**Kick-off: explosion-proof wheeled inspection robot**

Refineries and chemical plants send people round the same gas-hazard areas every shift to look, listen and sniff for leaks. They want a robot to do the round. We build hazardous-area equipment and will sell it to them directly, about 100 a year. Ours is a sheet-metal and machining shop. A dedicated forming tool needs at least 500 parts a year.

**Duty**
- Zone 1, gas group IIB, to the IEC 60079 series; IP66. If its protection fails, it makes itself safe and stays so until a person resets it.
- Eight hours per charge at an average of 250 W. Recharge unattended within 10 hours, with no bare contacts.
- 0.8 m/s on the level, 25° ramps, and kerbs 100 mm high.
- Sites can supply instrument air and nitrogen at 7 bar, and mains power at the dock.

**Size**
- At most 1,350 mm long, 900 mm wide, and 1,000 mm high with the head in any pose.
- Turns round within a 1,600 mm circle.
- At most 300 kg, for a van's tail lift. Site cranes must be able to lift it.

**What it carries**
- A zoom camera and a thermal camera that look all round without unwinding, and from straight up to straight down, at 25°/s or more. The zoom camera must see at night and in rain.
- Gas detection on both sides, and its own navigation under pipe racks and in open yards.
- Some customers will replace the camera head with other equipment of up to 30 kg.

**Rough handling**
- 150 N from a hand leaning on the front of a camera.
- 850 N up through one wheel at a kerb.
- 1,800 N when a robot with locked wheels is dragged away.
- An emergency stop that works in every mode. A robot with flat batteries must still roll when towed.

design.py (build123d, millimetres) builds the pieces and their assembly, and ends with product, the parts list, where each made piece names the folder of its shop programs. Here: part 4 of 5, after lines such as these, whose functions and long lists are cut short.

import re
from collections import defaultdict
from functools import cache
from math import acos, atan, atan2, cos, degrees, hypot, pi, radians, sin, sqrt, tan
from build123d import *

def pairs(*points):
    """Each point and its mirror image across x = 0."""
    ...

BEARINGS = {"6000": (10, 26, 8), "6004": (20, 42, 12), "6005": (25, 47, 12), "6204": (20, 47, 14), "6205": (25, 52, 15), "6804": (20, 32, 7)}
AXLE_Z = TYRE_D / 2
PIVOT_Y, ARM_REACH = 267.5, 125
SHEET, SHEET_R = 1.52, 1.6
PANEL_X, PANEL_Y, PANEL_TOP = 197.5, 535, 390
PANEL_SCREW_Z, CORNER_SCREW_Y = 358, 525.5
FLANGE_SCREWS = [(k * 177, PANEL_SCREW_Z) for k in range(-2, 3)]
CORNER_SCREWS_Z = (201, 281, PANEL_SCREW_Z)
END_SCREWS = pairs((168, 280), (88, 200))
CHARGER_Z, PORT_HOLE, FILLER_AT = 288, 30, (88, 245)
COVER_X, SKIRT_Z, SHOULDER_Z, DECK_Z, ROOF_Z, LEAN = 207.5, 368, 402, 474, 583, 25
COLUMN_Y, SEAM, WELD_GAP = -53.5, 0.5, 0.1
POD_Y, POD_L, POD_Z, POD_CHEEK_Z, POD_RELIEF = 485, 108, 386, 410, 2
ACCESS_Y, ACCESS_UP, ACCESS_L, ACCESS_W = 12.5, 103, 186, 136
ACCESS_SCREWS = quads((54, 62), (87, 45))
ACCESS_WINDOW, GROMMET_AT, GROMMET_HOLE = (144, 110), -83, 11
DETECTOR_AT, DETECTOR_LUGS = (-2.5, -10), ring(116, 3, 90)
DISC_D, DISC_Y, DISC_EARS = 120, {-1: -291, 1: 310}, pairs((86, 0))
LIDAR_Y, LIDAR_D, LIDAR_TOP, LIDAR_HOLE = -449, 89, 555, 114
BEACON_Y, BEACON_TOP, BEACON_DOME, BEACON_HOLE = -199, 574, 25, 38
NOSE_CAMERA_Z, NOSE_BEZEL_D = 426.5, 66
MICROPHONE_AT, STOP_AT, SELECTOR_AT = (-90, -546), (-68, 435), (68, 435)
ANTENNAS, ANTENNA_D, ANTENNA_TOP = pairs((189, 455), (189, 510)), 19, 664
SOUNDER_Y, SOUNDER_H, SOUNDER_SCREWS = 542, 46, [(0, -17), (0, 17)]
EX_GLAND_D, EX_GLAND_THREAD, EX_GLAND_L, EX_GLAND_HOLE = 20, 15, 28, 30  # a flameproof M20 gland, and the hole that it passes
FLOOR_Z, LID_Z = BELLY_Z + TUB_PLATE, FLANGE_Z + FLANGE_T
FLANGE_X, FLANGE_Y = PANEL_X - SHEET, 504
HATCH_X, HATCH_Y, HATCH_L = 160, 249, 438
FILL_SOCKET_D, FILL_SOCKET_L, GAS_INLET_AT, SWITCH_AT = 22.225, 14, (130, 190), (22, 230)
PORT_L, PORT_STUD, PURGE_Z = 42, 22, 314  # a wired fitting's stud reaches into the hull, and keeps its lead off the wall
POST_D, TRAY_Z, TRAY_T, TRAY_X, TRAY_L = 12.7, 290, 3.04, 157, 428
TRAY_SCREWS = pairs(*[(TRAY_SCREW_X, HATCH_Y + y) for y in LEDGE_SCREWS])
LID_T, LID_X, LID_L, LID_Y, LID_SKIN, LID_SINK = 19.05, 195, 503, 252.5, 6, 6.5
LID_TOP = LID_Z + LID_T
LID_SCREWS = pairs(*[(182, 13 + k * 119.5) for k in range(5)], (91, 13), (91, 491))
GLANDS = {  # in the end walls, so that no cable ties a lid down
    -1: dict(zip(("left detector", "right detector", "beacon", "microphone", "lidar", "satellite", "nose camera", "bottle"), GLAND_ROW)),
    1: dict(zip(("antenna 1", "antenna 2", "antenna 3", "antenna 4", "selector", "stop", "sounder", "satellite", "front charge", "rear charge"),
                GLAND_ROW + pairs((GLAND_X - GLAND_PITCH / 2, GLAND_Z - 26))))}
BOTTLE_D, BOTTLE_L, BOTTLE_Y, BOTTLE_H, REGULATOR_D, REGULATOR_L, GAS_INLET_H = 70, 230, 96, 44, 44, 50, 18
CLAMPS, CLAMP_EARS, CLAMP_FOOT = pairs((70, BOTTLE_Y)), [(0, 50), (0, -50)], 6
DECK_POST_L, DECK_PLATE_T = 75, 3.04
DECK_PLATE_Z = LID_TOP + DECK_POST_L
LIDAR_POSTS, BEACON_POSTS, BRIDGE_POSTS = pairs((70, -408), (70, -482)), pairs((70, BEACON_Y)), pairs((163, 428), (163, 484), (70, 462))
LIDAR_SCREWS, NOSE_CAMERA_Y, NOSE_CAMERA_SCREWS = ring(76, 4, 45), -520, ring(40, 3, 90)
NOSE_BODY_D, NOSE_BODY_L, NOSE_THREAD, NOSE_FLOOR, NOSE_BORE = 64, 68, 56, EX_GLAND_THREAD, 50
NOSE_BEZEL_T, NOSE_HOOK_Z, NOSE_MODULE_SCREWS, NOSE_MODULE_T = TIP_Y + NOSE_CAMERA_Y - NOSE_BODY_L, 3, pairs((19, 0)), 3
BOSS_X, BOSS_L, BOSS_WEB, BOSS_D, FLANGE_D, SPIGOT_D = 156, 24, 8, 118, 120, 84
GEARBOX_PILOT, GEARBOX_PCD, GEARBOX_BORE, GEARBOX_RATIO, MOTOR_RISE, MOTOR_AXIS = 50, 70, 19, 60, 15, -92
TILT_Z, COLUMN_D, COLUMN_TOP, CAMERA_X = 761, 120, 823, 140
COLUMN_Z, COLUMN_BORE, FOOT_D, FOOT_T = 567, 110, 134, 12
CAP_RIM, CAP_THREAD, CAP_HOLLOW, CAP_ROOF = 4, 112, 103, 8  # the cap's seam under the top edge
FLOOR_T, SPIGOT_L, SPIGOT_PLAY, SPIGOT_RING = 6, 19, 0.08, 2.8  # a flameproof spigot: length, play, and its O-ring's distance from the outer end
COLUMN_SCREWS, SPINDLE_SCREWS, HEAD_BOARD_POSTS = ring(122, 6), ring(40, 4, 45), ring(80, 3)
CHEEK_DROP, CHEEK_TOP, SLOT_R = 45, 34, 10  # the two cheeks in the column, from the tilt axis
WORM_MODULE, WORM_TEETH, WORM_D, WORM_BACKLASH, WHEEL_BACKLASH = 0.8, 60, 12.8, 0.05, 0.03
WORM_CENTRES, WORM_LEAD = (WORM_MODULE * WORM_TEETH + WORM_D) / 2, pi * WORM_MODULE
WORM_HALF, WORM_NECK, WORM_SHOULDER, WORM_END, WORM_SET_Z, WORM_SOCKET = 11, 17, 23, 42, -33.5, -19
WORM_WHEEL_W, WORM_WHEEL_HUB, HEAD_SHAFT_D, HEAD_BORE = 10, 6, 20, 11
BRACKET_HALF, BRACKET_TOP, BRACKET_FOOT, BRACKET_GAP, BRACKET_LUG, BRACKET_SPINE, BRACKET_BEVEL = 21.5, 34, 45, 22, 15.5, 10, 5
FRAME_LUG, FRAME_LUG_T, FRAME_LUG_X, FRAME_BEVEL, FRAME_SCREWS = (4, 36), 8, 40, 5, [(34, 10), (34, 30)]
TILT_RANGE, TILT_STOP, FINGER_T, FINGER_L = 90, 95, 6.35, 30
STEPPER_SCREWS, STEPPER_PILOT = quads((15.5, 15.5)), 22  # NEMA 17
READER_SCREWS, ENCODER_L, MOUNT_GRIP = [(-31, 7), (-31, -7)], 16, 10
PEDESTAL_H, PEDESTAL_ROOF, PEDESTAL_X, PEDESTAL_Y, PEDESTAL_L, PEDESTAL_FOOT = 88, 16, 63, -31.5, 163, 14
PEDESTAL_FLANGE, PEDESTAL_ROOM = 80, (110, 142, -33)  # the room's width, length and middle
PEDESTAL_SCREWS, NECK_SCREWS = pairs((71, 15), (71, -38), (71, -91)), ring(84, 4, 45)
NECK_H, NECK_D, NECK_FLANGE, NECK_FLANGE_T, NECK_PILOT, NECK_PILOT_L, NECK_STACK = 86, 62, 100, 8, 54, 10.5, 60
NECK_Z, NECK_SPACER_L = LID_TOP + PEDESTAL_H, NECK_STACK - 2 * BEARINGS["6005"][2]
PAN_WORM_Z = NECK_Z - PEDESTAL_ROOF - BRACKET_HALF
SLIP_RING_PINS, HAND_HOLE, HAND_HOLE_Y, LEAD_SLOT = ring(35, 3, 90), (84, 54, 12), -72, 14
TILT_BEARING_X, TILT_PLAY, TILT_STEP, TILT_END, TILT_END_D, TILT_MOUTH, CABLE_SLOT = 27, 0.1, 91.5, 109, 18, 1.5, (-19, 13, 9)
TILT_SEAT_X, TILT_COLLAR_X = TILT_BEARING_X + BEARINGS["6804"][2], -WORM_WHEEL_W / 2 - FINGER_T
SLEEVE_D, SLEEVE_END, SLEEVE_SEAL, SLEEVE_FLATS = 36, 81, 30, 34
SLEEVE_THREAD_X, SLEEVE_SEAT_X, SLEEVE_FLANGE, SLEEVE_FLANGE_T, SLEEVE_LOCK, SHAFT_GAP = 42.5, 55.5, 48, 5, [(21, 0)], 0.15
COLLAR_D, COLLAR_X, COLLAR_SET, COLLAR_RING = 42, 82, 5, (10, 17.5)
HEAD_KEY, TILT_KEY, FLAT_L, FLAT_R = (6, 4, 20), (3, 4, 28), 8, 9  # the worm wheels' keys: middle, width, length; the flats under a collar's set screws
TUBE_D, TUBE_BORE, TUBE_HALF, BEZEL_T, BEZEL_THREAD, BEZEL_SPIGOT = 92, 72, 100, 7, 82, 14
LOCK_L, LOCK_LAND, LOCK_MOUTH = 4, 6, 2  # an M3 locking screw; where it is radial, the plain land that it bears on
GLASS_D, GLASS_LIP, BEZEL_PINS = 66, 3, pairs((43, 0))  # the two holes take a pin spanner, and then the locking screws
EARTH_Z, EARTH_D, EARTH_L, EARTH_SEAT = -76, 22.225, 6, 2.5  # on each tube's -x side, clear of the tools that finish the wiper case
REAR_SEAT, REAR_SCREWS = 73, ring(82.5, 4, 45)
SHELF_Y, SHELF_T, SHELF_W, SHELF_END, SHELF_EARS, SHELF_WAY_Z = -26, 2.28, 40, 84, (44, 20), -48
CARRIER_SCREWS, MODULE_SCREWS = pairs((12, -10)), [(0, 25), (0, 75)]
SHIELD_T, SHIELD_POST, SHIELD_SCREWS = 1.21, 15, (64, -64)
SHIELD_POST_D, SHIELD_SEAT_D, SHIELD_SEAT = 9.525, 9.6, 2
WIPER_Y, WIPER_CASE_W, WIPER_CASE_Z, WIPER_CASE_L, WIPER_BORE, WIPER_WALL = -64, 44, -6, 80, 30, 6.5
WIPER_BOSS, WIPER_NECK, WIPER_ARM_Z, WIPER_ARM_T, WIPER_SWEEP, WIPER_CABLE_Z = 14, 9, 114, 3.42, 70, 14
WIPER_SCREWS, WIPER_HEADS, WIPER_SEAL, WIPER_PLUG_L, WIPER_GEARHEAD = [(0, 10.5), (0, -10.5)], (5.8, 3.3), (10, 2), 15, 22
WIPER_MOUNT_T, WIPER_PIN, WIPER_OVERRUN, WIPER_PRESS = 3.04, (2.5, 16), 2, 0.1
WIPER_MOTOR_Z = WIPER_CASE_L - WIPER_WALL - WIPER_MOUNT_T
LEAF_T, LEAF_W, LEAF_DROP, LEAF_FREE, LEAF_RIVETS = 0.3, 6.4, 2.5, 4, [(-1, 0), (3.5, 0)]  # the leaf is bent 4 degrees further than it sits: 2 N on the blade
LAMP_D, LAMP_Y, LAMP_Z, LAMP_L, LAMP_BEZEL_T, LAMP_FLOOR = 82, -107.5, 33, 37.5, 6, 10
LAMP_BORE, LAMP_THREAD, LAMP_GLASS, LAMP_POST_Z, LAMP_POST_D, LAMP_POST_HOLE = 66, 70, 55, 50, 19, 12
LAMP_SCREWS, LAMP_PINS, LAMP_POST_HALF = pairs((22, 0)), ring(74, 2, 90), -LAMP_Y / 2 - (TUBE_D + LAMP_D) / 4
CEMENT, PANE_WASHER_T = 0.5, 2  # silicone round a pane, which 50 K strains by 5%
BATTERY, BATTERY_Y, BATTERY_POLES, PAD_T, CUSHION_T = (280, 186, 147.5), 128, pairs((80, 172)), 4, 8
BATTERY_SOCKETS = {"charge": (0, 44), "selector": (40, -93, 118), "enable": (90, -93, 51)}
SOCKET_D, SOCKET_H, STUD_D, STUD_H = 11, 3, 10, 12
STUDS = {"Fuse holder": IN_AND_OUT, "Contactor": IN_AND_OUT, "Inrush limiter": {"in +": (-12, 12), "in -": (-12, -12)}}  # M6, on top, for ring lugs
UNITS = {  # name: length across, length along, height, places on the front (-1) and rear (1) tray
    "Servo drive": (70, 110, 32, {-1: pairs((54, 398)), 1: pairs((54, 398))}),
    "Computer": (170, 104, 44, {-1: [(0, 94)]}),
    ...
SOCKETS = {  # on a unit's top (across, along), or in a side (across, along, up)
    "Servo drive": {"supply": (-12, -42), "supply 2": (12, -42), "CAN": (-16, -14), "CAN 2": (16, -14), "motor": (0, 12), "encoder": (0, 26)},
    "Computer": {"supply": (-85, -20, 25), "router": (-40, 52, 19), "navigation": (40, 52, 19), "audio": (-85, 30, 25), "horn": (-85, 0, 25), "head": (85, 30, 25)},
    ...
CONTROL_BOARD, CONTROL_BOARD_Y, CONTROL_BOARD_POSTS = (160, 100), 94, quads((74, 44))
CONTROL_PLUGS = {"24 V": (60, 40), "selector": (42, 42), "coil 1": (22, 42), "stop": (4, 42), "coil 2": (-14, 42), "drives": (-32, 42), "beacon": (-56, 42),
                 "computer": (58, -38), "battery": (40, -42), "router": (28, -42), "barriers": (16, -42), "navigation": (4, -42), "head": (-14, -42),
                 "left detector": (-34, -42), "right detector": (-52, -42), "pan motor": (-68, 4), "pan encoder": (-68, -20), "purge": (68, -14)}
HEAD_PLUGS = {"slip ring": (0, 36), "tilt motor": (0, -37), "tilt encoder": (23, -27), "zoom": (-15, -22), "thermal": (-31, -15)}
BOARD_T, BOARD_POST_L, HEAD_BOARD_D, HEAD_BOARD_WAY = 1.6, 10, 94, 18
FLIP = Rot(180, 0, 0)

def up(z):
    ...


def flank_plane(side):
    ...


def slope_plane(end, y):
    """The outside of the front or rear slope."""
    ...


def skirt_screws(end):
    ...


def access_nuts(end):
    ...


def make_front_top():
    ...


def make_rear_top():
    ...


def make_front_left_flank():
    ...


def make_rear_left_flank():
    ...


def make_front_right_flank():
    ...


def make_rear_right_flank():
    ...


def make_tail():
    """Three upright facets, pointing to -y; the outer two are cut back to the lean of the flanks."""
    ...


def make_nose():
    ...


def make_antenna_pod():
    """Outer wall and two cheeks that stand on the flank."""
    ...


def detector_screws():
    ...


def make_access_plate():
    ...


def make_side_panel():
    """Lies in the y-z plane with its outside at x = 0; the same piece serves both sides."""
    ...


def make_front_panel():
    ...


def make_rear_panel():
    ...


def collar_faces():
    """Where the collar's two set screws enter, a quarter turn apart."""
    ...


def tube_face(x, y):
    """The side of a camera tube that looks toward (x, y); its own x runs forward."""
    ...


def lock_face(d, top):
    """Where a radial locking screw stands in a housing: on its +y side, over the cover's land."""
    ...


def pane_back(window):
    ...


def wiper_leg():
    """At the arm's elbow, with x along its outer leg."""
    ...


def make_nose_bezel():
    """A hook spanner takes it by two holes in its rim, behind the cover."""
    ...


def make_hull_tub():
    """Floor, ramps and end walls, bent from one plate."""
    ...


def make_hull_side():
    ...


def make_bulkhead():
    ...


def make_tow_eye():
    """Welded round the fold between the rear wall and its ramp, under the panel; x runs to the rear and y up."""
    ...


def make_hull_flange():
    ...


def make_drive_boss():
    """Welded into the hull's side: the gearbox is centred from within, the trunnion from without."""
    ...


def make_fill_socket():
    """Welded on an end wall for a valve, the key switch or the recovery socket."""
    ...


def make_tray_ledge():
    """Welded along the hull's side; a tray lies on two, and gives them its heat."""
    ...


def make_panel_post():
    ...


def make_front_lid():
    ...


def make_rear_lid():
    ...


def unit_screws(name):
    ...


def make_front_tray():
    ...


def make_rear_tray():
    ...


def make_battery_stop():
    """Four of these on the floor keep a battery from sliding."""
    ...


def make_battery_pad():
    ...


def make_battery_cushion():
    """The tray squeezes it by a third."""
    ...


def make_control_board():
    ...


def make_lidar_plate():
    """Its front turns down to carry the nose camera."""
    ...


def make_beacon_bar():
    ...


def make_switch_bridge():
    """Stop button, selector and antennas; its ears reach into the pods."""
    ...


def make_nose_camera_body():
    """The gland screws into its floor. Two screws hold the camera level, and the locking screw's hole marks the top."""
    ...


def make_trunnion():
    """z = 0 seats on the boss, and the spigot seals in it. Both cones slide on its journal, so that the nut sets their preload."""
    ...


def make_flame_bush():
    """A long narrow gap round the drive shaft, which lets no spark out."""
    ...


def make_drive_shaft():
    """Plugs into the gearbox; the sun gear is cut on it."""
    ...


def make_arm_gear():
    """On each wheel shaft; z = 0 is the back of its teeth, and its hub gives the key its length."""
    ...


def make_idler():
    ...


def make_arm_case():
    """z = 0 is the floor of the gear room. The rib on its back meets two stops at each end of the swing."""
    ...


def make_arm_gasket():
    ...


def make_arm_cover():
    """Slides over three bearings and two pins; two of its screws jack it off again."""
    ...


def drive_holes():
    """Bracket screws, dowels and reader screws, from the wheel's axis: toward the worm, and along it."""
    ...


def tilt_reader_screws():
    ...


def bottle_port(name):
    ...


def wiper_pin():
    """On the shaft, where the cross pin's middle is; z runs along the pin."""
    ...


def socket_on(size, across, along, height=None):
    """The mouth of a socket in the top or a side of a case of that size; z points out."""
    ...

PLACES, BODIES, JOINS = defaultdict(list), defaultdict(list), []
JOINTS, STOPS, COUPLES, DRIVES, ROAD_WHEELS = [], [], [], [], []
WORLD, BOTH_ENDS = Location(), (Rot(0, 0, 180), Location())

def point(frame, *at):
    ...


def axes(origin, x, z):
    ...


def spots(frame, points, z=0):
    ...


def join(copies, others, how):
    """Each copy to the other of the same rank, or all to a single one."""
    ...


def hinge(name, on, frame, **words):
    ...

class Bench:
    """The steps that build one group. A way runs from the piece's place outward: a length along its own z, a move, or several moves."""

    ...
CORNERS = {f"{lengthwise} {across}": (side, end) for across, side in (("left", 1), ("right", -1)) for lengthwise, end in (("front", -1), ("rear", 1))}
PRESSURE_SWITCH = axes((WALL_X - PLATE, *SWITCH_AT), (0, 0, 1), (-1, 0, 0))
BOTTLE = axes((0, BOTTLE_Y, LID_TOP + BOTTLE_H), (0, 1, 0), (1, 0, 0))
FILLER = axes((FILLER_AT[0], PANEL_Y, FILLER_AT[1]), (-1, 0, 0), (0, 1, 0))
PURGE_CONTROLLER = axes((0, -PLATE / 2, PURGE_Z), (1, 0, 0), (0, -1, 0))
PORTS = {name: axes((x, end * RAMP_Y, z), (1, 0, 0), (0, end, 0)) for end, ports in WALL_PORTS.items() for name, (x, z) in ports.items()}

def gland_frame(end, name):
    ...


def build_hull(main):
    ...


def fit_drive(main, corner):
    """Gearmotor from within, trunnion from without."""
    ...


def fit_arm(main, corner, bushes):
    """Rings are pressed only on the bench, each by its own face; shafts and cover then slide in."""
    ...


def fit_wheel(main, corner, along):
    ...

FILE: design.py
def fit_panels(main):
    for turn, name in zip(BOTH_ENDS[::-1], ("Front panel", "Rear panel")):
        bench, frame = Bench(name.lower()), turn * Pos(0, -PANEL_Y)
        panel = bench.put(name, frame)
        nuts = [axes((side * (FLANGE_X - SHEET), PANEL_Y - CORNER_SCREW_Y, z), (0, 1, 0), (-side, 0, 0)) for side in (1, -1) for z in CORNER_SCREWS_Z]
        bench.put("Clinch nut M4", [frame * nut for nut in nuts], 6, press=panel)
        if name == "Rear panel":
            pad = frame * Plane.XZ.location * Pos(0, CHARGER_Z)
            bench.put("Charging pad", pad, -15)
            bench.screws("Button screw", 4, 8, spots(pad, DISC_EARS))
            bench.put("Bottle filler", FILLER, 15)
            bench.put("Panel nut M16", FILLER * up(-SHEET) * FLIP, 10)
        main.add(bench, turn, (0, -60, 0))
        main.screws("Button screw", 4, 10, spots(frame * Plane.XZ.location, END_SCREWS))
    for side, turn in zip((-1, 1), BOTH_ENDS):
        bench, outside = Bench(f"side panel {side}"), turn * Plane.YZ.offset(PANEL_X).location
        panel = bench.put("Side panel", turn * Pos(PANEL_X, 0))
        bench.put("Clinch standoff M4", spots(outside, skirt_spots(side), -SHEET), -12, press=panel)
        main.add(bench, outside, [(0, 135, 0), (0, 0, 60)])
        main.screws("Button screw", 4, 10, spots(outside, FLANGE_SCREWS))
        main.screws("Button screw", 4, 8, spots(outside, pairs(*[(CORNER_SCREW_Y, z) for z in CORNER_SCREWS_Z])))


def skirt_spots(side):
    return [(side * y, z) for end in (-1, 1) for y, z in skirt_screws(end)]


def fit_electrics(main, end):
    frame, half = BOTH_ENDS[end > 0], "rear" if end > 0 else "front"
    pads = pairs((BATTERY[0] / 2 - 12, BATTERY_Y))
    main.put("Battery pad", spots(frame, pads, FLOOR_Z), 240, glue=["Hull tub-1"])
    main.put("Battery", frame * Pos(0, BATTERY_Y, FLOOR_Z + PAD_T), 240)
    bench, top = Bench(f"{half} tray"), frame * up(TRAY_Z + TRAY_T)
    tray_plate = bench.put(f"{half.title()} tray", frame * up(TRAY_Z))
    bench.put("Battery cushion", spots(frame, pads, TRAY_Z - CUSHION_T), -10, glue=tray_plate)
    if end > 0:
        board = frame * Pos(0, CONTROL_BOARD_Y, TRAY_Z)
        bench.put("Clinch standoff M3", spots(board, CONTROL_BOARD_POSTS), -12, press=tray_plate)
        bench.put("Control board", board * up(BOARD_POST_L), 20)
        bench.screws("Button screw", 3, 6, spots(board, CONTROL_BOARD_POSTS, BOARD_POST_L + BOARD_T))
    for name, (*_, places) in UNITS.items():
        for place in spots(top, places.get(end, [])):
            bench.put(name, place, 50)
            bench.screws("Button screw", 4, 8, [screw * FLIP for screw in spots(place, unit_screws(name), -TRAY_T)])
    main.add(bench, WORLD, 100)
    main.screws("Cap screw", 5, 10, spots(top, TRAY_SCREWS))
    bench = Bench(f"{half} lid")
    bench.put(f"{half.title()} lid", up(LID_Z))
    bench.put("Lid seal", Pos(0, end * HATCH_Y, LID_Z), -10)
    if end > 0:
        bench.put("Gas inlet", Pos(*GAS_INLET_AT, LID_TOP), 15)
    main.add(bench, WORLD, 40)
    main.screws("Cap screw", 8, 20, spots(frame, LID_SCREWS, LID_TOP - LID_SINK))


def bracket_frame(wheel):
    return wheel * axes((WORM_CENTRES, 0, 0), (0, 0, 1), (0, 1, 0))


def fit_worm_drive(bench, axis, wheel, way):
    """The same unit turns pan and tilt. The wheel's frame has z along the driven axis and x toward the worm."""
    frame, rotor, (_, _, width) = bracket_frame(wheel), f"{axis} worm", BEARINGS["6000"]
    unit, motor = Bench(f"{axis} worm unit", bench.body), frame * up(-BRACKET_FOOT)
    bracket = unit.put("Worm bracket", frame)
    shaft = Bench(rotor, rotor)
    worm = shaft.put("Worm", frame)
    for place, out in ((frame * up(-WORM_SHOULDER - width), -20), (frame * up(WORM_SHOULDER), 12)):
        inner, outer = shaft.bearing("6000", place, rotor, bench.body, out)
        join(inner, worm, "press")
        join(outer, bracket, "glue")
    unit.add(shaft, frame, 80)
    unit.put("Bore circlip 26", frame * up(WORM_SHOULDER + width), 10, snap=bracket)
    stator, output = unit.unit({"Stepper": bench.body, "Stepper shaft": rotor}, motor, -30)
    unit.screws("Cap screw", 3, 10, spots(motor, STEPPER_SCREWS, 6))
    unit.put("Set screw M3x3", frame * Plane.ZX.offset(BEARINGS["6000"][0] / 2).location * Pos(WORM_SET_Z, 0), 22, rotor)
    bench.add(unit, wheel, way)
    hinge(rotor, bench.body, frame)
    DRIVES.append({"joint": axis, "by": stator + output, "rated": 7.4, "peak": 11, "speed": {"pan": 30, "tilt": 40}[axis]})
    return worm, bracket


def mesh_worm(axis, worm, gear):
    COUPLES.append({"follows": f"{axis} worm", "drive": axis, "ratio": -WORM_TEETH, "between": worm + gear})


PAN_WHEEL, TILT_WHEEL = Pos(0, COLUMN_Y, PAN_WORM_Z), axes((0, COLUMN_Y, TILT_Z), (0, 1, 0), (1, 0, 0))
ZOOM, THERMAL = [Pos(side * CAMERA_X, COLUMN_Y, TILT_Z) * Plane.XZ.location for side in (-1, 1)]
WIPER, LAMP = ZOOM * Pos(0, WIPER_Y, WIPER_CASE_Z), THERMAL * Pos(0, LAMP_Y, LAMP_Z)


def build_pan_neck():
    """The spindle goes through the empty neck and stands on its flange. A sleeve then presses each bearing on by its inner ring, while its outer ring slides into the neck."""
    bench, group, at = Bench("pan neck"), Bench("pan spindle", "pan"), lambda z: Pos(0, COLUMN_Y, z)
    low, width = NECK_Z - NECK_PILOT_L, BEARINGS["6005"][2]
    neck = bench.put("Pan neck", at(NECK_Z))
    bench.put("Seal 30x47", at(NECK_Z + NECK_H) * FLIP, -12, press=neck)
    spindle = group.put("Pan spindle", PAN_WHEEL)
    group.put("Spindle seal", PAN_WHEEL, 25)
    bench.add(group, WORLD, 150)
    upper = bench.bearing("6005", at(low + NECK_STACK - width), "pan", "hull", -100)
    bench.put("Inner spacer", at(low + width), -90, "pan")
    bench.put("Bearing spacer", at(low + width), -90)
    lower = bench.bearing("6005", at(low), "pan", "hull", -55)
    join(upper[0] + lower[0], spindle, "press")
    join(upper[1] + lower[1], neck, "glue")  # retaining compound takes up the play
    bench.key(PAN_WHEEL * up(HEAD_KEY[0]), HEAD_SHAFT_D, *HEAD_KEY[1:], body="pan")
    return bench, spindle


def fit_pan(main):
    """A gripper holds the wheel from below while the finished neck is lowered; its spindle slides through the wheel without force."""
    at = lambda z: Pos(0, COLUMN_Y, z)
    main.put("Dowel", spots(at(LID_TOP - LID_SKIN), SLIP_RING_PINS), 20, press=["Front lid-1"])
    bench = Bench("pan drive")
    bench.put("Pedestal", at(LID_TOP))
    bench.put("Pedestal seal", at(LID_TOP) * Pos(0, PEDESTAL_ROOM[2]), -10)
    (worm, bracket), (screws, dowels, reader) = fit_worm_drive(bench, "pan", PAN_WHEEL, (0, 0, -80)), drive_holes()
    bench.put("Dowel", spots(PAN_WHEEL, dowels, BRACKET_HALF + MOUNT_GRIP - 16), 35, press=bracket)
    bench.screws("Cap screw", 4, 16, spots(PAN_WHEEL, screws, BRACKET_HALF + MOUNT_GRIP))
    pack = Bench("pan wheel", "pan")  # glued together with their keyways in line, so that they go in as one
    wheel = pack.put("Worm wheel", PAN_WHEEL)
    pack.put("Encoder ring", PAN_WHEEL * up(TILT_BEARING_X - ENCODER_L), 10, glue=wheel)
    bench.add(pack, PAN_WHEEL, [(-4, 0, 0), (0, 0, -80)])
    mesh_worm("pan", worm, wheel)
    bench.put("Encoder reader", PAN_WHEEL * up(BRACKET_HALF), [(-10, 0, 0), (0, 0, -80)])
    bench.screws("Cap screw", 3, 16, spots(PAN_WHEEL, reader, BRACKET_HALF + MOUNT_GRIP))
    bench.put("Neck gasket", at(NECK_Z), 10)
    neck, spindle = build_pan_neck()
    bench.add(neck, WORLD, 60)
    bench.screws("Cap screw", 5, 16, spots(at(NECK_Z), NECK_SCREWS, NECK_FLANGE_T))
    bench.put("Shaft circlip 20", PAN_WHEEL * up(-WORM_WHEEL_W / 2 - 1.2), -50, "pan", snap=spindle)
    _, rotor = bench.unit({"Slip ring": "hull", "Slip ring rotor": "pan"}, at(LID_TOP), -60)  # its case floats on three pins, which only keep it from turning
    join(rotor, spindle, "glue")  # potted with its leads, which shuts the spindle's bore between the nitrogen below and the flameproof head above
    main.add(bench, WORLD, 60)
    main.screws("Cap screw", 8, 25, spots(at(LID_TOP), PEDESTAL_SCREWS, PEDESTAL_FOOT))
    hinge("pan", "hull", PAN_WHEEL)


def build_tilt_axis():
    """On the bench, with both ends of the column open: a gripper holds the wheel from above while the shaft goes in, and the leads are threaded from below."""
    bench, unit, (screws, dowels, _) = Bench("column", "pan"), Bench("tilt drive", "pan"), drive_holes()
    bench.put("Column", Pos(0, COLUMN_Y, COLUMN_Z))
    unit.put("Tilt frame", TILT_WHEEL)
    worm, bracket = fit_worm_drive(unit, "tilt", TILT_WHEEL, -30)
    unit.put("Short dowel", spots(TILT_WHEEL, dowels, BRACKET_HALF - 5), 15, press=bracket)
    unit.screws("Countersunk screw", 4, 12, spots(TILT_WHEEL, screws, TILT_BEARING_X))
    unit.put("Encoder reader", TILT_WHEEL * Rot(0, 0, 90) * up(BRACKET_HALF), -30)
    unit.screws("Countersunk screw", 3, 10, spots(TILT_WHEEL, tilt_reader_screws(), TILT_BEARING_X))
    bench.add(unit, WORLD, 160)
    pack = Bench("tilt wheel", "tilt")  # glued together with their keyways in line, so that they go in as one
    wheel = pack.put("Worm wheel", TILT_WHEEL)
    pack.put("Encoder ring", TILT_WHEEL * up(TILT_BEARING_X - ENCODER_L), 10, glue=wheel)
    finger = pack.put("Stop finger", TILT_WHEEL * up(TILT_COLLAR_X), -10, glue=wheel)
    bench.add(pack, TILT_WHEEL, [(-12, 0, 0), (0, 90, 0)])
    mesh_worm("tilt", worm, wheel)
    group = Bench("tilt shaft", "tilt")
    shaft = group.put("Tilt shaft", TILT_WHEEL)
    group.key(TILT_WHEEL * up(TILT_KEY[0]), HEAD_SHAFT_D, *TILT_KEY[1:])
    far = group.bearing("6804", TILT_WHEEL * up(-TILT_SEAT_X), "tilt", "pan", -90)
    bench.add(group, TILT_WHEEL, -180)
    near = bench.bearing("6804", TILT_WHEEL * up(TILT_BEARING_X), "tilt", "pan", 90)
    join(near[0] + far[0], shaft, "press")
    bench.screws("Cap screw", 5, 16, spots(Pos(0, COLUMN_Y, TILT_Z), FRAME_SCREWS, CHEEK_TOP + FRAME_LUG_T))
    for side in (1, -1):
        group, frame = Bench(f"tilt sleeve {side}", "pan"), axes((0, COLUMN_Y, TILT_Z), (0, 1, 0), (side, 0, 0))
        sleeve = group.put("Tilt sleeve", frame)
        group.put("Tilt sleeve seal", frame, -25)
        group.put("Seal 20x30", frame * up(SLEEVE_END) * FLIP, -12, press=sleeve)
        bench.add(group, frame, 80)
        bench.screws("Set screw", 3, LOCK_L, spots(frame, SLEEVE_LOCK, SLEEVE_SEAT_X + LOCK_L))
        bench.put("Tilt shaft seal", frame, 20, "tilt")
    hinge("tilt", "pan", TILT_WHEEL, range=[-TILT_RANGE, TILT_RANGE])
    STOPS.extend({"joint": "tilt", "at": sense * TILT_STOP, "between": finger + bracket} for sense in (1, -1))
    return bench


def fit_column(main):
    """The board is plugged while it lies in the open; the column's leads are long enough to be plugged before it is lowered."""
    bench, floor, top = Bench("column floor", "pan"), Pos(0, COLUMN_Y, COLUMN_Z - FLOOR_T), Pos(0, COLUMN_Y, COLUMN_TOP - CAP_RIM)
    inside = floor * up(FLOOR_T + SPIGOT_L)
    bench.put("Column floor", floor)
    bench.put("Column floor seal", floor, 25)
    bench.put("Board standoff", spots(inside, HEAD_BOARD_POSTS), 10)
    main.add(bench, WORLD, 30)
    main.body = "pan"
    main.screws("Cap screw", 5, 16, spots(inside, SPINDLE_SCREWS))
    main.put("Head board", inside * up(BOARD_POST_L), 20)
    main.screws("Button screw", 3, 6, spots(inside, HEAD_BOARD_POSTS, BOARD_POST_L + BOARD_T))
    main.add(build_tilt_axis(), WORLD, 60)
    for x, y in COLUMN_SCREWS:
        main.put("Cap screw M4x12", floor * Pos(x, y) * FLIP, [(0, 0, -17), (x, y, 0)], frame=WORLD)
    bench = Bench("column cap", "pan")
    bench.put("Column cap", top)
    bench.put("Column cap seal", top, -22)
    main.add(bench, WORLD, 25)
    main.screws("Set screw", 3, LOCK_L, top * lock_face(CAP_THREAD + 2 * LOCK_L, 0).location)
    main.body = "hull"


def build_wiper(bench):
    group, face = Bench("wiper motor", "tilt"), WIPER * up(WIPER_MOTOR_Z)
    stator, shaft = group.unit({"Wiper motor": "tilt", "Wiper shaft": "wiper"}, face)
    pin = group.put("Wiper pin", face * wiper_pin() * up(-WIPER_PIN[1] / 2), 20, "wiper", press=shaft)
    mount = group.put("Wiper mount", face, 70)
    group.screws("Cap screw", 3, 6, spots(face, WIPER_SCREWS, WIPER_MOUNT_T))
    group.put("Wiper spacer", WIPER * up(WIPER_PLUG_L), -30, glue=stator)  # bonded on, so that its slit meets the lead's hole
    bench.add(group, WIPER, -135)
    bench.put("Wiper plug", WIPER * FLIP, WIPER_PLUG_L + 4)
    pivot = ZOOM * Pos(0, WIPER_Y, WIPER_ARM_Z)
    bench.put("Wiper seal", pivot * up(-WIPER_NECK) * FLIP, -25, press=["Wiper case-1"])
    group, leg = Bench("wiper arm", "wiper"), pivot * wiper_leg()
    group.put("Wiper arm", pivot)
    leaf = group.put("Wiper spring", leg, -10)
    group.put("Wiper rivet", spots(leg, LEAF_RIVETS, WIPER_ARM_T), 10)
    group.put("Wiper blade", leg * up(-LEAF_DROP - LEAF_T), -10, glue=leaf)
    bench.add(group, pivot, 25)
    bench.put("Wiper washer", pivot * up(WIPER_ARM_T), 10, "wiper")
    bench.put("Dome nut", pivot * up(WIPER_ARM_T + 0.8), 10, "wiper")
    hinge("wiper", "tilt", pivot, range=[0, WIPER_SWEEP])
    STOPS.extend({"joint": "wiper", "at": angle, "between": pin + mount} for angle in (-WIPER_OVERRUN, WIPER_SWEEP + WIPER_OVERRUN))
    DRIVES.append({"joint": "wiper", "by": stator + shaft, "rated": 0.5, "peak": 1.2, "speed": 180})


def build_lamp(bench):
    bench.put("Lamp module", LAMP * up(LAMP_FLOOR))
    bench.screws("Button screw", 3, 6, spots(LAMP, LAMP_SCREWS, LAMP_FLOOR + 2))
    fit_window(bench, "Lamp", LAMP * up(LAMP_L), LAMP_PINS)


def fit_window(bench, name, frame, locks=()):
    """The ring is screwed up while the cement is wet. The locking screws then bear on the housing's end face."""
    group, back = Bench(f"{name.lower()} window", bench.body), frame * up(pane_back(name))
    bezel = group.put(f"{name} bezel", frame)
    group.put(f"{name} glass", back, -30, glue=bezel)
    group.put(f"{name} washer", back * FLIP, 20)
    group.put(f"{name} ring", back * up(-PANE_WASHER_T) * FLIP, 20)
    group.put(f"{name if name in ('Lamp', 'Nose') else 'Camera'} bezel seal", frame, -22)
    bench.add(group, frame, 25)
    bench.screws("Set screw", 3, LOCK_L, spots(frame, locks, LOCK_L))

def fit_camera(main, side):
    """The housing goes onto the shaft with its back open, and the lead is laid along its wall and out at the back. The insert slides in past it,
    is plugged when its socket reaches the rim, and folds the lead into a loop behind the module as it goes home."""
    name, frame = ("Zoom", ZOOM) if side < 0 else ("Thermal", THERMAL)
    bench, collar = Bench(f"{name.lower()} camera", "tilt"), axes((side * COLLAR_X, COLUMN_Y, TILT_Z), (0, 1, 0), (side, 0, 0))
    tube = bench.put(f"{name} tube", frame)
    collar, roof = collar * Rot(0, 0, -90 * (side > 0)), frame * tube_face(0, 1).location  # both set screws face back and down
    bench.put("Camera collar", collar, -35, weld=tube)
    bench.put("Shield post", spots(roof, [(z, 0) for z in SHIELD_SCREWS], -SHIELD_SEAT), 10, weld=tube)
    bench.put("Earth boss", frame * tube_face(-1, 0).location * Pos(EARTH_Z, 0, -EARTH_SEAT), 10, weld=tube)
    if side < 0:
        bench.put("Wiper case", WIPER, (0, -20, 0), weld=tube)
    else:  # two weldments, each bored and threaded by itself; the one seam that joins them lies more than 20 from both threads
        lamp = Bench("lamp weldment", "tilt")
        body = lamp.put("Lamp body", LAMP)
        join(lamp.put("Lamp post", THERMAL * Pos(0, (LAMP_Y + (LAMP_D - TUBE_D) / 2) / 2, LAMP_POST_Z) * Rot(90, 0, 0), -12, weld=body), tube, "weld")
        bench.add(lamp, LAMP, (0, -12, 0))
    fit_window(bench, name, frame * up(TUBE_HALF), BEZEL_PINS)
    build_wiper(bench) if side < 0 else build_lamp(bench)
    main.add(bench, collar, 40)
    main.body = "tilt"
    main.put("Set screw M6x8", [collar * face.location * up(FLAT_R + 8 - SLEEVE_D / 2) for face in collar_faces()], 14)
    insert, back = Bench(f"{name.lower()} insert", "tilt"), frame * up(-TUBE_HALF)
    insert.put("Camera carrier", frame)
    insert.put(f"{name} module", frame, (0, 20, 0))
    insert.screws("Button screw", 3, 6, [frame * axes((x, SHELF_Y - SHELF_T, z), (1, 0, 0), (0, -1, 0)) for x, z in MODULE_SCREWS[::-1]])
    cap = Bench(f"{name.lower()} back", "tilt")
    cap.put("Camera back", back)
    cap.put("Camera back seal", back, 20)
    insert.add(cap, back, -15)
    insert.screws("Button screw", 4, 8, spots(back, CARRIER_SCREWS, SPIGOT_L + SHELF_T))
    main.add(insert, frame, -205)
    main.screws("Cap screw", 3, 12, [place * FLIP for place in spots(back, REAR_SCREWS, -BEZEL_T)])
    main.put("Sunshield", frame, (0, 50, 0))
    main.screws("Pan screw", 4, 8, spots(roof, [(z, 0) for z in SHIELD_SCREWS], SHIELD_POST + SHIELD_T))
    main.body = "hull"


DECK_TOP = DECK_PLATE_Z + DECK_PLATE_T
NOSE_CAMERA = axes((0, NOSE_CAMERA_Y, NOSE_CAMERA_Z), (1, 0, 0), (0, -1, 0))


def fit_decks(main):
    bench, feet = Bench("nitrogen supply"), spots(up(LID_TOP), CLAMPS)
    bottle = bench.put("Nitrogen bottle", BOTTLE)
    for foot in feet:
        bench.put("Bottle clamp", foot, (-220, 0, 0), clamp=bottle)
    main.add(bench, WORLD, 30)
    main.screws("Cap screw", 6, 16, [place for foot in feet for place in spots(foot, CLAMP_EARS, CLAMP_FOOT)])
    main.put("Deck standoff", spots(up(LID_TOP), LIDAR_POSTS + BEACON_POSTS + BRIDGE_POSTS), 15)
    bench, lidar = Bench("lidar plate"), Pos(0, LIDAR_Y, DECK_TOP)
    bench.put("Lidar plate", up(DECK_PLATE_Z))
    bench.unit({"Lidar base": None, "Lidar hood": None}, lidar, 20)
    bench.screws("Cap screw", 4, 10, [place * FLIP for place in spots(lidar, LIDAR_SCREWS, -DECK_PLATE_T)])
    housing = Bench("nose camera housing")
    housing.put("Nose camera body", NOSE_CAMERA)
    housing.put("Flameproof gland", NOSE_CAMERA * FLIP, 20)
    bench.add(housing, NOSE_CAMERA, 35)
    bench.screws("Cap screw", 4, 10, [place * FLIP for place in spots(NOSE_CAMERA, NOSE_CAMERA_SCREWS, -DECK_PLATE_T)])
    bench.put("Nose camera", NOSE_CAMERA * up(NOSE_FLOOR), 70)
    bench.screws("Cap screw", 3, 10, spots(NOSE_CAMERA, NOSE_MODULE_SCREWS, NOSE_FLOOR + NOSE_MODULE_T))
    fit_window(bench, "Nose", NOSE_CAMERA * up(NOSE_BODY_L))
    bench.screws("Set screw", 3, LOCK_L, NOSE_CAMERA * lock_face(NOSE_THREAD + 2 * LOCK_L, NOSE_BODY_L).location)
    main.add(bench, WORLD, 80)
    bench, beacon = Bench("beacon"), Pos(0, BEACON_Y, DECK_PLATE_Z)
    bench.put("Beacon bar", beacon)
    bench.unit({"Beacon stem": None, "Beacon dome": None}, beacon * up(DECK_PLATE_T), 20)
    bench.put("Panel nut M16", beacon * FLIP, 15)
    main.add(bench, WORLD, 30)
    bench = Bench("switch bridge")
    bridge = bench.put("Switch bridge", up(DECK_PLATE_Z))
    bench.put("Antenna socket", spots(up(DECK_PLATE_Z), ANTENNAS), -10, press=bridge)
    bench.unit({"Stop button body": None, "Stop button": None}, Pos(*STOP_AT, DECK_TOP), 50)
    bench.unit({"Selector body": None, "Selector knob": None}, Pos(*SELECTOR_AT, DECK_TOP) * Rot(0, 0, 40), 50)
    bench.put("Panel nut M22", [place * FLIP for place in spots(up(DECK_PLATE_Z), [STOP_AT, SELECTOR_AT])], 48)
    main.add(bench, WORLD, 60)
    main.screws("Cap screw", 6, 12, spots(up(DECK_TOP), LIDAR_POSTS + BEACON_POSTS + BRIDGE_POSTS))


def fit_cover(main, end):
    half = "Rear" if end > 0 else "Front"
    bench = Bench(f"{half.lower()} cover")
    top = bench.put(f"{half} top", WORLD)
    flanks = [bench.put(f"{half} {hand} flank", WORLD, (30 * side, 0, 0), weld=top)[0] for hand, side in (("left", 1), ("right", -1))]
    bench.put("Tail" if end > 0 else "Nose", BOTH_ENDS[end < 0], (0, -30, 0), weld=top + flanks)
    disc = slope_plane(end, DISC_Y[end]).location
    if end > 0:
        pods = bench.put("Antenna pod", [Pos(0, POD_Y) * turn for turn in BOTH_ENDS[::-1]], (40, 0, 0), weld=flanks)
        join(pods, top, "weld")
        bench.put("Sounder", Pos(0, SOUNDER_Y, DECK_Z), 20)
        bench.screws("Cap screw", 5, 10, [place * FLIP for place in spots(Pos(0, SOUNDER_Y, DECK_Z), SOUNDER_SCREWS, -SHEET)])
    else:
        bench.put("Microphone", Pos(*MICROPHONE_AT, DECK_Z), 35)
        bench.put("Panel nut M20", Pos(*MICROPHONE_AT, DECK_Z - SHEET) * FLIP, 32)
    for side, flank in zip((1, -1), flanks):
        bench.put("Clinch nut M4", [flank_plane(side).location * Pos(side * y, rise, -SHEET) * FLIP for y, rise in access_nuts(end)], 6, press=[flank])
    bench.put("Satellite antenna", disc, -15)
    bench.screws("Button screw", 4, 8, spots(disc, DISC_EARS))
    main.add(bench, WORLD, [(0, -2.2, 0)] * (end < 0) + [(0, 0, 110), (0, end * 300, 0)])  # the front half first slips off the nose camera
    for side, turn in zip((-1, 1), BOTH_ENDS):
        main.screws("Button screw", 4, 8, spots(turn * Plane.YZ.offset(COVER_X).location, [(side * y, z) for y, z in skirt_screws(end)]))


def access_frame(side):
    return flank_plane(side).location * Pos(side * ACCESS_Y, ACCESS_UP)


def detector_frame(side):
    return access_frame(side) * Pos(*DETECTOR_AT, SHEET)


def fit_access_plate(main, side):
    bench, frame = Bench(f"access plate {side}"), access_frame(side)
    plate = bench.put("Access plate", frame)
    bench.put("Clinch nut M6", [place * FLIP for place in spots(frame, detector_screws())], 8, press=plate)
    bench.put("Grommet", frame * Pos(GROMMET_AT, 0), 8, snap=plate)
    main.add(bench, frame, 15)
    main.screws("Button screw", 4, 8, spots(frame, ACCESS_SCREWS, SHEET))
    bench = Bench(f"gas detector {side}")
    bench.unit({"Gas detector": None, "Gas detector lid": None}, detector_frame(side))
    bench.put("Flameproof gland", detector_frame(side) * FLIP, 20)
    main.add(bench, frame, 35)
    main.screws("Cap screw", 6, 16, spots(frame, detector_screws(), SHEET + 10))


def build_robot():
    main = Bench("robot")
    build_hull(main)
    bushes = {corner: fit_drive(main, corner) for corner in CORNERS}
    for end in (-1, 1):
        fit_electrics(main, end)
    for corner in CORNERS:
        fit_arm(main, corner, bushes[corner])
    fit_panels(main)
    fit_pan(main)
    fit_column(main)
    fit_decks(main)
    for end in (-1, 1):
        fit_cover(main, end)
    for side in (1, -1):
        fit_access_plate(main, side)
        fit_camera(main, side)
    main.put("Antenna", spots(up(DECK_TOP), ANTENNAS), 30)
    for along in (ARM_REACH, -ARM_REACH):
        for corner in CORNERS:
            fit_wheel(main, corner, along)
    return main.steps


ORDER = build_robot()


def copies(name, piece):
    return [place * piece for place in PLACES[name]]


# ======== Cables
def cable(d, colour, corners, body):
    """Straight runs from corner to corner, joined by bends of more than three diameters."""
    corners = [Vector(corner) for corner in corners]
    ways = [(b - a).normalized() for a, b in zip(corners, corners[1:])]
    stations = [(corners[0], ways[0])]
    for corner, before, after in zip(corners[1:], ways, ways[1:]):
        turn = radians(before.get_angle(after))
        if turn > 0.05:
            radius = 3.15 * d if turn > 0.8 else 5 * d
            reach, middle = radius * tan(turn / 2), corner + (after - before).normalized() * radius * (1 / cos(turn / 2) - 1)
            stations += [(corner - before * reach, before), (middle, (before + after).normalized()), (corner + after * reach, after)]
    stations.append((corners[-1], ways[-1]))
    return {"d": d, "finish": f"{colour} rubber", "through": [[body, [round(v, 1) for v in at], [round(v, 3) for v in way]] for at, way in stations]}


def lead(d, colour, *route, body="hull"):
    """Stations, each the mouth of a socket or a list of points, with the moves between them:
    "z348 x-112 y" rises to 348, runs across to -112, and then along until it is in line with the next station."""
    corners, *stations = [[point(station)] if isinstance(station, Location) else list(station) for station in route[::2]]
    for moves, station in zip(route[1::2], stations):
        for move in moves.split():
            places = dict(re.findall(r"([xyz])([-\d.]*)", move))
            corners.append([float(places[axis] or there) if axis in places else here for axis, here, there in zip("xyz", corners[-1], station[0])])
        corners += station
    return cable(d, colour, corners, body)


def on_tray(unit, end=None, rank=0):
    places = UNITS[unit][3]
    end = end or min(places)
    return BOTH_ENDS[end > 0] * Pos(*places[end][rank], TRAY_Z + TRAY_T)


def port(unit, name, end=None, rank=0):
    return on_tray(unit, end, rank) * socket_on(UNITS[unit], *SOCKETS[unit][name])


def drive_port(corner, name):
    side, end = CORNERS[corner]
    return port("Servo drive", name, end, side != end)


def lug(unit, name, rank=0, way=None):
    """A ring lug on a stud; it points away from the unit's middle, unless a way is given."""
    x, y = STUDS[unit][name]
    return on_tray(unit, rank=rank) * Plane((x, y, UNITS[unit][2] + STUD_H - 4), z_dir=way or (x, 0, 0)).offset(STUD_D / 2).location


def pole(end, sign):
    return BOTH_ENDS[end > 0] * Pos(*BATTERY_POLES[sign == "-"], FLOOR_Z + PAD_T + BATTERY[2] + 12)


def battery_port(end, name):
    return BOTH_ENDS[end > 0] * Pos(0, BATTERY_Y, FLOOR_Z + PAD_T) * socket_on(BATTERY, *BATTERY_SOCKETS[name])


def purge_port(name):
    return PURGE_CONTROLLER * socket_on(UNITS["Purge controller"], *SOCKETS["Purge controller"][name])


def plug(name):
    x, y = CONTROL_PLUGS[name]
    return Pos(x, CONTROL_BOARD_Y + y, TRAY_Z + BOARD_POST_L + BOARD_T)


def head_plug(name):
    x, y = HEAD_PLUGS[name]
    return Pos(x, COLUMN_Y + y, COLUMN_Z + SPIGOT_L + BOARD_POST_L + BOARD_T)


def gland(end, name):
    return [point(gland_frame(end, name), 0, 0, z) for z in (-8, 21)]


def through_gland(frame, reach, end):
    """Squarely through the flameproof gland in the back of a case, to the terminals inside."""
    return [point(frame, 0, 0, z) for z in (-EX_GLAND_L - reach, -EX_GLAND_L, end)]


def behind(frame, depth, reach):
    """Squarely into the back of a fitting."""
    return [point(frame, 0, 0, -depth - reach), point(frame, 0, 0, -depth)]


def power_cables():
    yield lead(7, "red", pole(-1, "+"), "z320 x-142 y x", pole(1, "-"))
    yield lead(7, "red", pole(1, "+"), "z", lug("Fuse holder", "in +", way=(-3, -4, 0)))
    yield lead(7, "black", pole(-1, "-"), "z320 x142 y60 yz", lug("Fuse holder", "in -"))
    for sign, colour, reach in (("+", "red", "x-140 y"), ("-", "black", "x-129 y")):
        yield lead(7, colour, lug("Fuse holder", f"out {sign}"), "", lug("Contactor", f"in {sign}"))
        yield lead(7, colour, lug("Contactor", f"out {sign}"), "", lug("Contactor", f"in {sign}", 1))
        yield lead(7, colour, lug("Contactor", f"out {sign}", 1), reach, lug("Inrush limiter", f"in {sign}"))
    yield lead(6, "orange", port("Inrush limiter", "left"), "z356 x y", drive_port("rear left", "supply"))
    yield lead(6, "orange", port("Inrush limiter", "right"), "z356 x-118 y x", drive_port("rear right", "supply 2"))
    yield lead(6, "orange", drive_port("rear left", "supply 2"), "z352 x108 y164 y132z334 y-76 y-108z352 y x", drive_port("front left", "supply"))
    yield lead(6, "orange", drive_port("rear right", "supply"), "z348 x-110 y180 z304 y z348 x", drive_port("front right", "supply 2"))
    yield lead(5, "orange", port("Inrush limiter", "chopper"), "z354 x", port("Brake chopper", "supply"))
    yield lead(5, "orange", port("Fuse holder", "branch"), "z356 x y", port("Converter", "in"))
    yield lead(5, "grey", port("Converter", "out"), "z348 y x", plug("24 V"))
    for corner, (side, end) in CORNERS.items():
        for d, colour, name, moves in ((7, "orange", "motor", "z351 x"), (5, "green", "encoder", "z345 x")):
            y = point(drive_port(corner, name))[1]
            z = AXLE_Z + (abs(y) - PIVOT_Y) * tan(radians(MOTOR_RISE)) + 12 / cos(radians(MOTOR_RISE))
            yield lead(d, colour, drive_port(corner, name), moves, [(side * (BOSS_X - 50), y, z)])
    pad = lambda side: [(side * 51, PANEL_Y - 17, GLANDS[1]["rear charge"][1])]
    yield lead(5, "orange", battery_port(-1, "charge"), "z306 x50 x66y-164 x140 y398 xy414 y434 y450z", gland(1, "front charge"), "y", pad(1))
    yield lead(5, "orange", battery_port(1, "charge"), "z x-44 y330 x", gland(1, "rear charge"), "y", pad(-1))
    yield lead(6, "grey", plug("computer"), "z326 x108 y-22 y-42z y", port("Computer", "supply"))
    yield lead(4, "grey", plug("router"), "z334 x96 y-156 z374 y z350 xz332", port("Radio router", "supply"))
    yield lead(4, "grey", plug("barriers"), "z322 y24 x80 y-32 z356 y-230 xy-246 y-266 y-282z348 y", port("Safety barriers", "supply"))
    yield lead(4, "grey", plug("navigation"), "z340 x-114 z312 y z340 x", port("Navigation unit", "supply"))


def safety_cables():
    yield lead(6, "yellow", plug("selector"), "z326 y252 x y446 y462z", gland(1, "selector"), "y518 z390 x133 y x", Pos(*SELECTOR_AT, DECK_TOP - 44) * FLIP)
    yield lead(5, "yellow", plug("stop"), "z330 x-32 y374 x y434 y450z", gland(1, "stop"), "y518 z390 x-130 y x", Pos(*STOP_AT, DECK_TOP - 44) * FLIP)
    yield lead(4, "yellow", plug("battery"), "z318 y18 z", battery_port(1, "selector"))
    yield lead(4, "grey", plug("coil 1"), "z y158 xy186", port("Contactor", "coil"))
    yield lead(4, "grey", plug("coil 2"), "z y168 x", port("Contactor", "coil", rank=1))


def purge_cables():
    stud = lambda name, depth=PORT_STUD: PORTS[name] * up(FILL_SOCKET_L - depth) * FLIP
    yield lead(3, "blue", BOTH_ENDS[0] * PRESSURE_SWITCH * up(24), "x-122 x-98yz214 x", purge_port("front sensor"))
    yield lead(3, "blue", BOTH_ENDS[1] * PRESSURE_SWITCH * up(24), "x105 y x", purge_port("rear sensor"))
    for end, half in ((-1, "front"), (1, "rear")):
        yield lead(3, "blue", battery_port(end, "enable"), "y x", purge_port(f"{half} battery"))
    yield lead(3, "blue", stud("Relief valve", -12), "y-452 x-150y-432z268 y x", purge_port("flow"))
    yield lead(3, "blue", stud("Purge key"), "y452 x-150y432z270 y22 x-134 x-116z256 x-100 y x", purge_port("key"))
    yield lead(5, "orange", stud("Recovery socket"), "y452 x-146 y416z258 y20 x-120z242 x-88 y x", purge_port("recovery"))
    yield lead(5, "orange", plug("purge"), "z340 y17 z316 xz276 z252 y", purge_port("board"))
    yield lead(5, "blue", port("Safety barriers", "bottle"), "z358 y-350 x-66y-380 y-430 y-455z", gland(-1, "bottle"), "y-516 x-34 z396 y-390 x-96y-328 y18 x z", BOTTLE * bottle_port("sensor"))
    yield lead(6, "blue", BOTTLE * bottle_port("outlet"), "y", Pos(*GAS_INLET_AT, LID_TOP + GAS_INLET_H))  # the nitrogen hose
    yield lead(5, "black", BOTTLE * bottle_port("fill"), "y200 x178y240z408 y510 z262 x118 xz", FILLER * up(-8) * FLIP)  # the bottle's 200 bar filling hose


def signal_cables():
    yield lead(6, "purple", plug("drives"), "z348 y x", drive_port("rear right", "CAN"))
    yield lead(6, "purple", drive_port("rear right", "CAN 2"), "z348 x", drive_port("rear left", "CAN"))
    yield lead(6, "purple", drive_port("rear left", "CAN 2"), "z354 x116 y130 y98z336 y-104 y-136z354 y x", drive_port("front left", "CAN"))
    yield lead(6, "purple", drive_port("front left", "CAN 2"), "z348 x", drive_port("front right", "CAN"))
    yield lead(5, "grey", port("Computer", "router"), "", port("Radio router", "computer"))
    yield lead(5, "grey", port("Computer", "navigation"), "", port("Navigation unit", "computer"))
    yield lead(4, "grey", port("Computer", "audio"), "x102 z348 y x", port("Safety barriers", "audio"))
    yield lead(5, "blue", port("Safety barriers", "field"), "z350 y-378 x y-422 y-450z", gland(-1, "microphone"), "y-528 x-86 z372 yz404 z420 xz436", Pos(*MICROPHONE_AT, DECK_Z - 28) * FLIP)
    yield lead(5, "white", port("Computer", "horn"), "x134 y260 y288z y402 x", gland(1, "sounder"), "y528 z372 x z426 yz452", Pos(0, SOUNDER_Y, DECK_Z) * FLIP)
    yield lead(5, "grey", plug("beacon"), "z y14 x90 y-152 xy-208", gland(-1, "beacon"), "y-516 z390 y-234 x y", Pos(0, BEACON_Y, DECK_TOP - 12) * FLIP)
    yield lead(6, "grey", plug("left detector"), "z328 y8 x100 y-74 x160 y-410 xy-428 y-446 y-462z", gland(-1, "left detector"), "y-518 z390 y-88 xy-56 y", through_gland(detector_frame(1), 20, EX_GLAND_THREAD + 10))
    yield lead(6, "grey", plug("right detector"), "z328 y90 x-142 y-170 x-160y-202 y-410 xy-428 y-446 y-462z", gland(-1, "right detector"), "y-524 z390 y-82 xy-50 y", through_gland(detector_frame(-1), 20, EX_GLAND_THREAD + 10))
    yield lead(6, "grey", port("Radio router", "lidar"), "z344 x y-298 y-318z", gland(-1, "lidar"), "y-518 z392 y x", Pos(0, LIDAR_Y, DECK_TOP) * FLIP)
    yield lead(6, "grey", port("Radio router", "nose camera"), "z360 x y-416 y-462z", gland(-1, "nose camera"), "y-522 x z388.5 y", through_gland(NOSE_CAMERA, 20, NOSE_FLOOR + 10))


def antenna_cables():
    rods, discs = [Pos(x, y, DECK_TOP - 14) * FLIP for x, y in ANTENNAS], {end: behind(slope_plane(end, y).location, 22, 40) for end, y in DISC_Y.items()}
    yield lead(5, "black", port("Radio router", "antenna 1"), "z342 x124 y-148 y-132z y80 xy126", gland(1, "antenna 1"), "y518 z390 y x", rods[0])
    yield lead(5, "black", port("Navigation unit", "antenna 1"), "z342 x y-190 y-158z324 y260 z370 y452 z", gland(1, "antenna 2"), "y518 z390 y x", rods[1])
    yield lead(5, "black", port("Radio router", "antenna 2"), "z348 y-200 z312 x142 y230 y270z y410 xy446", gland(1, "antenna 3"), "y518 x z414 yz430", rods[2])
    yield lead(5, "black", port("Navigation unit", "antenna 2"), "z342 y-16 y0z y82 x-160 y452 x", gland(1, "antenna 4"), "y518 x z414 yz430", rods[3])
    yield lead(3, "black", port("Navigation unit", "satellite 1"), "z336 y-276 xy-288 y", port("Antenna barrier", "in 1"))
    yield lead(3, "black", port("Navigation unit", "satellite 2"), "z336 y-276 xy-288 y", port("Antenna barrier", "in 2"))
    yield lead(5, "blue", port("Antenna barrier", "out 1"), "z352 y-356 y-388z y-404 xy-458", gland(-1, "satellite"), "y-522 z390 x-58 y z", discs[-1])
    yield lead(5, "blue", port("Antenna barrier", "out 2"), "z342 x-118 z306 y182 z348 y364 x-70 y392 y418z y434 xy450", gland(1, "satellite"), "y518 z390 y478 x-58y462 y z", discs[1])


def pedestal_cables():
    """Each has a loop to spare, and is plugged through the lid's hand hole before the pedestal is lowered."""
    yield lead(5, "grey", plug("head"), "z328 x-80 y-14 y-46z346 y-196 x y", Pos(0, COLUMN_Y + 3, LID_TOP) * FLIP)
    yield lead(5, "grey", port("Computer", "head"), "x-106 z358 y-186 x y", Pos(0, COLUMN_Y - 4, LID_TOP) * FLIP)
    yield lead(4, "black", plug("pan motor"), "z322 x-134 y-160 z358 y-206 x-48 x-32z366 x-10 y z", PAN_WHEEL * Pos(WORM_CENTRES - 26, -BRACKET_FOOT - 43) * Rot(0, -90, 0))
    yield lead(4, "green", plug("pan encoder"), "z328 x-96 y-214 z358 x6 y-102 z x", PAN_WHEEL * Pos(READER_SCREWS[0][0], -11, BRACKET_HALF - 4) * Rot(90, 0, 0))


def head_cables():
    """Each lead in the column has a loop of 90 to spare: it is plugged before the column is lowered, and the tilt takes up 40 of it."""
    yield lead(5, "grey", Pos(0, COLUMN_Y, LID_TOP + 52), "z632 y", head_plug("slip ring"), body="pan")
    yield lead(4, "black", head_plug("tilt motor"), "z620 x9y-23 z646 xy-70 z", [(0, COLUMN_Y + WORM_CENTRES - 26, TILT_Z - BRACKET_FOOT - 43)], body="pan")
    yield lead(4, "green", head_plug("tilt encoder"), "z622 y-23 xz650 y-81 z", [(BRACKET_HALF - 4, COLUMN_Y - 11, TILT_Z + READER_SCREWS[0][0])], body="pan")
    mouth = CAMERA_X - TILT_END  # a camera's lead starts to bend inside the shaft, and runs back between its end and the module
    for side, name, camera, back in ((-1, "zoom", ZOOM, 8), (1, "thermal", THERMAL, 15)):
        x, y, z, within = CABLE_SLOT[0] - 2.1 * side, COLUMN_Y - 34, -2.1 * side, lambda *corners: [point(camera, -side * x, y, z) for x, y, z in corners]
        loop = lead(4, "grey", head_plug(name), "z620 y-23 xz650 y", [(x, y, TILT_Z - 70)], body="pan")
        turning = cable(4, "grey", [(x, y, TILT_Z - 16), (x, y, TILT_Z + z), (x, COLUMN_Y, TILT_Z + z), *within((106, z, 0), (75, z / 2, 3.2), (mouth - 2.5, 0, 3.2),
                                    (mouth - 2.5, 0, -66), (-12, 0, -66), (-12, 0, back))], "tilt")
        yield {**loop, "through": loop["through"] + turning["through"]}
        under_shelf = [(0, -12, back), (0, -12, SHELF_WAY_Z - 2), (0, -31.8, SHELF_WAY_Z - 2)]
        to_wiper = [(0, -31.8, WIPER_CABLE_Z), (0, WIPER_Y, WIPER_CABLE_Z)]
        yield cable(3, "black", within(*under_shelf, *(to_wiper if side < 0 else [(0, -31.8, LAMP_POST_Z), (0, LAMP_Y + 10.5, LAMP_POST_Z)])), "tilt")


# Supply rails
#   51.2 V, 40 A (80 A for seconds): two batteries in series (red and black, 10 mm2) > slow 50 A main fuse > contactor 1 > contactor 2 > inrush limiter > brake chopper
#   and four servo drives (15 A, 30 A peak each; orange flat twin, 2 x 6 mm2 to each side). The rail floats: neither pole is on the hull.
#   29 V, 2 x 5 A: the charging pad feeds each battery's own charge input and nothing else, and only while that battery enables it.
#   24 V, 9 A of the converter's 12.5: behind the 10 A branch fuse > control board > one fuse each for computer, router, navigation unit, barriers, detectors and beacon,
#   the drives' logic (0.6 A on 2 A) and, over the slip ring, the head board. The router feeds lidar and nose camera over their Ethernet.
#   24 V for brakes and stop circuit, 2.1 A: a 4 A fuse and a diode > two brake relays in series > the drives' brake supply (4 x 0.45 A).
#   The recovery socket feeds the same rail from outside, through the purge controller and a 4 A fuse and diode of its own, with batteries flat or tripped.
#   5 V, intrinsically safe and always on: each battery's standby output > one channel of the purge controller.
#   24 V for motors, 3 A: control board > its two relays in series > pan driver and, over a slip ring track of its own, tilt driver and wiper bridge.
#   12 V, 2 A for the cameras: made on the head board. 5 V and 3.3 V: made on each board for its controller, CAN and encoders.
# Drivers and inputs
#   Wheel motors and their brakes: one servo drive each, by the orange cable through the tray; their encoders by the green one.
#   The purple cable carries CAN, the logic supply, the brake supply, the brake release and both safe-torque-off lines from drive to drive.
#   Pan stepper and pan encoder: control board, by the black and green cables through the hand hole under the pedestal.
#   Tilt stepper and tilt encoder: head board, by the black and green cables in the column.
#   Cameras, lamp, wiper motor and wiper encoder: head board, by two grey cables through the tilt shaft; wiper and lamp branch off at the cameras' plugs.
#   Stop button: yellow cable to the control board, ahead of the selector. Each of its two contacts holds one brake relay and, through the selector, one contactor,
#   one head relay and one safe-torque-off line. So either cuts all seven drives and the brakes' supply, in every mode and without firmware.
#   Each contactor's mirror contact comes back in its coil cable.
#   Selector: yellow cable to the control board. "On" passes both stop channels on; "tow" leaves them dead and puts the brake supply on the release line;
#   "off" opens the rear battery's output and charge switches, by the thin yellow cable. The front battery's selector socket is bridged.
#   Purge controller: it alone drives the batteries' enable inputs. Either pressure sensor trips it under 200 Pa, and it stays off, whatever the pressure does.
#   It enables them again only when the outlet's flow sensor has counted 300 l (5.9 times the hull's 51 l: 10 minutes of plant nitrogen at 7 bar through the fill valve's restrictor,
#   which leaves 0.1% of oxygen) without a loss of pressure, and the key is then turned to "reset". The bottle only makes up for leaks.
#   It passes the recovery supply while the hull is purged or, under a gas-free permit, with the key at "recover"; that position never enables a battery.
#   It reports pressure and state on the detectors' RS-485. The bottle's contents sensor: barriers > computer, which sends the robot home under 30 bar.
#   Gas detectors: RS-485, by the control board to the computer. Beacon: control board. Sounder: the computer's amplifier. Microphone: barriers > computer.
#   Satellite antennas: antenna barrier > navigation unit. The two right rod antennas: navigation unit. The two left ones: router.
# Heat: about 150 W in the hull leaves by the trays' ledges, the gearbox flanges, the steel walls and the lids.
# The runs are tied down at the trays' tie holes, and potted in the tilt shaft, from the slot to 20 short of each end, where the resin keeps them
# off its edges; ties and resin are left out
CABLES = [*power_cables(), *safety_cables(), *purge_cables(), *signal_cables(), *antenna_cables(), *pedestal_cables(), *head_cables()]

if __name__ == "__main__":
    assembly = Compound(children=[
        *copies("Hull tub", make_hull_tub()),  # Hull tub
        *copies("Hull side", make_hull_side()),  # Hull side
        *copies("Bulkhead", make_bulkhead()),  # Bulkhead
        *copies("Hull flange", make_hull_flange()),  # Hull flange
        *copies("Drive boss", make_drive_boss()),  # Drive boss
        *copies("Tray ledge", make_tray_ledge()),  # Tray ledge
        *copies("Panel post", make_panel_post()),  # Panel post
        *copies("Fill socket", make_fill_socket()),  # Fill socket
        *copies("Tow eye", make_tow_eye()),  # Tow eye
        *copies("Battery stop", make_battery_stop()),  # Battery stop
        *copies("Front lid", make_front_lid()),  # Front lid
        *copies("Rear lid", make_rear_lid()),  # Rear lid
        *copies("Front tray", make_front_tray()),  # Front tray
        *copies("Rear tray", make_rear_tray()),  # Rear tray
        *copies("Battery pad", make_battery_pad()),  # Battery pad
        *copies("Battery cushion", make_battery_cushion()),  # Battery cushion
        *copies("Control board", make_control_board()),  # Control board
        *copies("Side panel", make_side_panel()),  # Side panel
        *copies("Front panel", make_front_panel()),  # Front panel
        *copies("Rear panel", make_rear_panel()),  # Rear panel
        *copies("Lidar plate", make_lidar_plate()),  # Lidar plate
        *copies("Beacon bar", make_beacon_bar()),  # Beacon bar
        *copies("Switch bridge", make_switch_bridge()),  # Switch bridge
        *copies("Nose camera body", make_nose_camera_body()),  # Nose camera body
        *copies("Nose bezel", make_nose_bezel()),  # Nose bezel
        *copies("Front top", make_front_top()),  # Front top
        *copies("Rear top", make_rear_top()),  # Rear top
        *copies("Front left flank", make_front_left_flank()),  # Front left flank
        *copies("Front right flank", make_front_right_flank()),  # Front right flank
        *copies("Rear left flank", make_rear_left_flank()),  # Rear left flank
        *copies("Rear right flank", make_rear_right_flank()),  # Rear right flank
        *copies("Nose", make_nose()),  # Nose
        *copies("Tail", make_tail()),  # Tail
        *copies("Antenna pod", make_antenna_pod()),  # Antenna pod

        *copies("Access plate", make_access_plate()),  # Access plate
        *copies("Trunnion", make_trunnion()),  # Trunnion
        *copies("Flame bush", make_flame_bush()),  # Flame bush
        *copies("Drive shaft", make_drive_shaft()),  # Drive shaft
        *copies("Arm case", make_arm_case()),  # Arm case
        *copies("Arm gasket", make_arm_gasket()),  # Arm gasket
        *copies("Arm cover", make_arm_cover()),  # Arm cover
        *copies("Arm gear", make_arm_gear()),  # Arm gear
        *copies("Idler", make_idler()),  # Idler
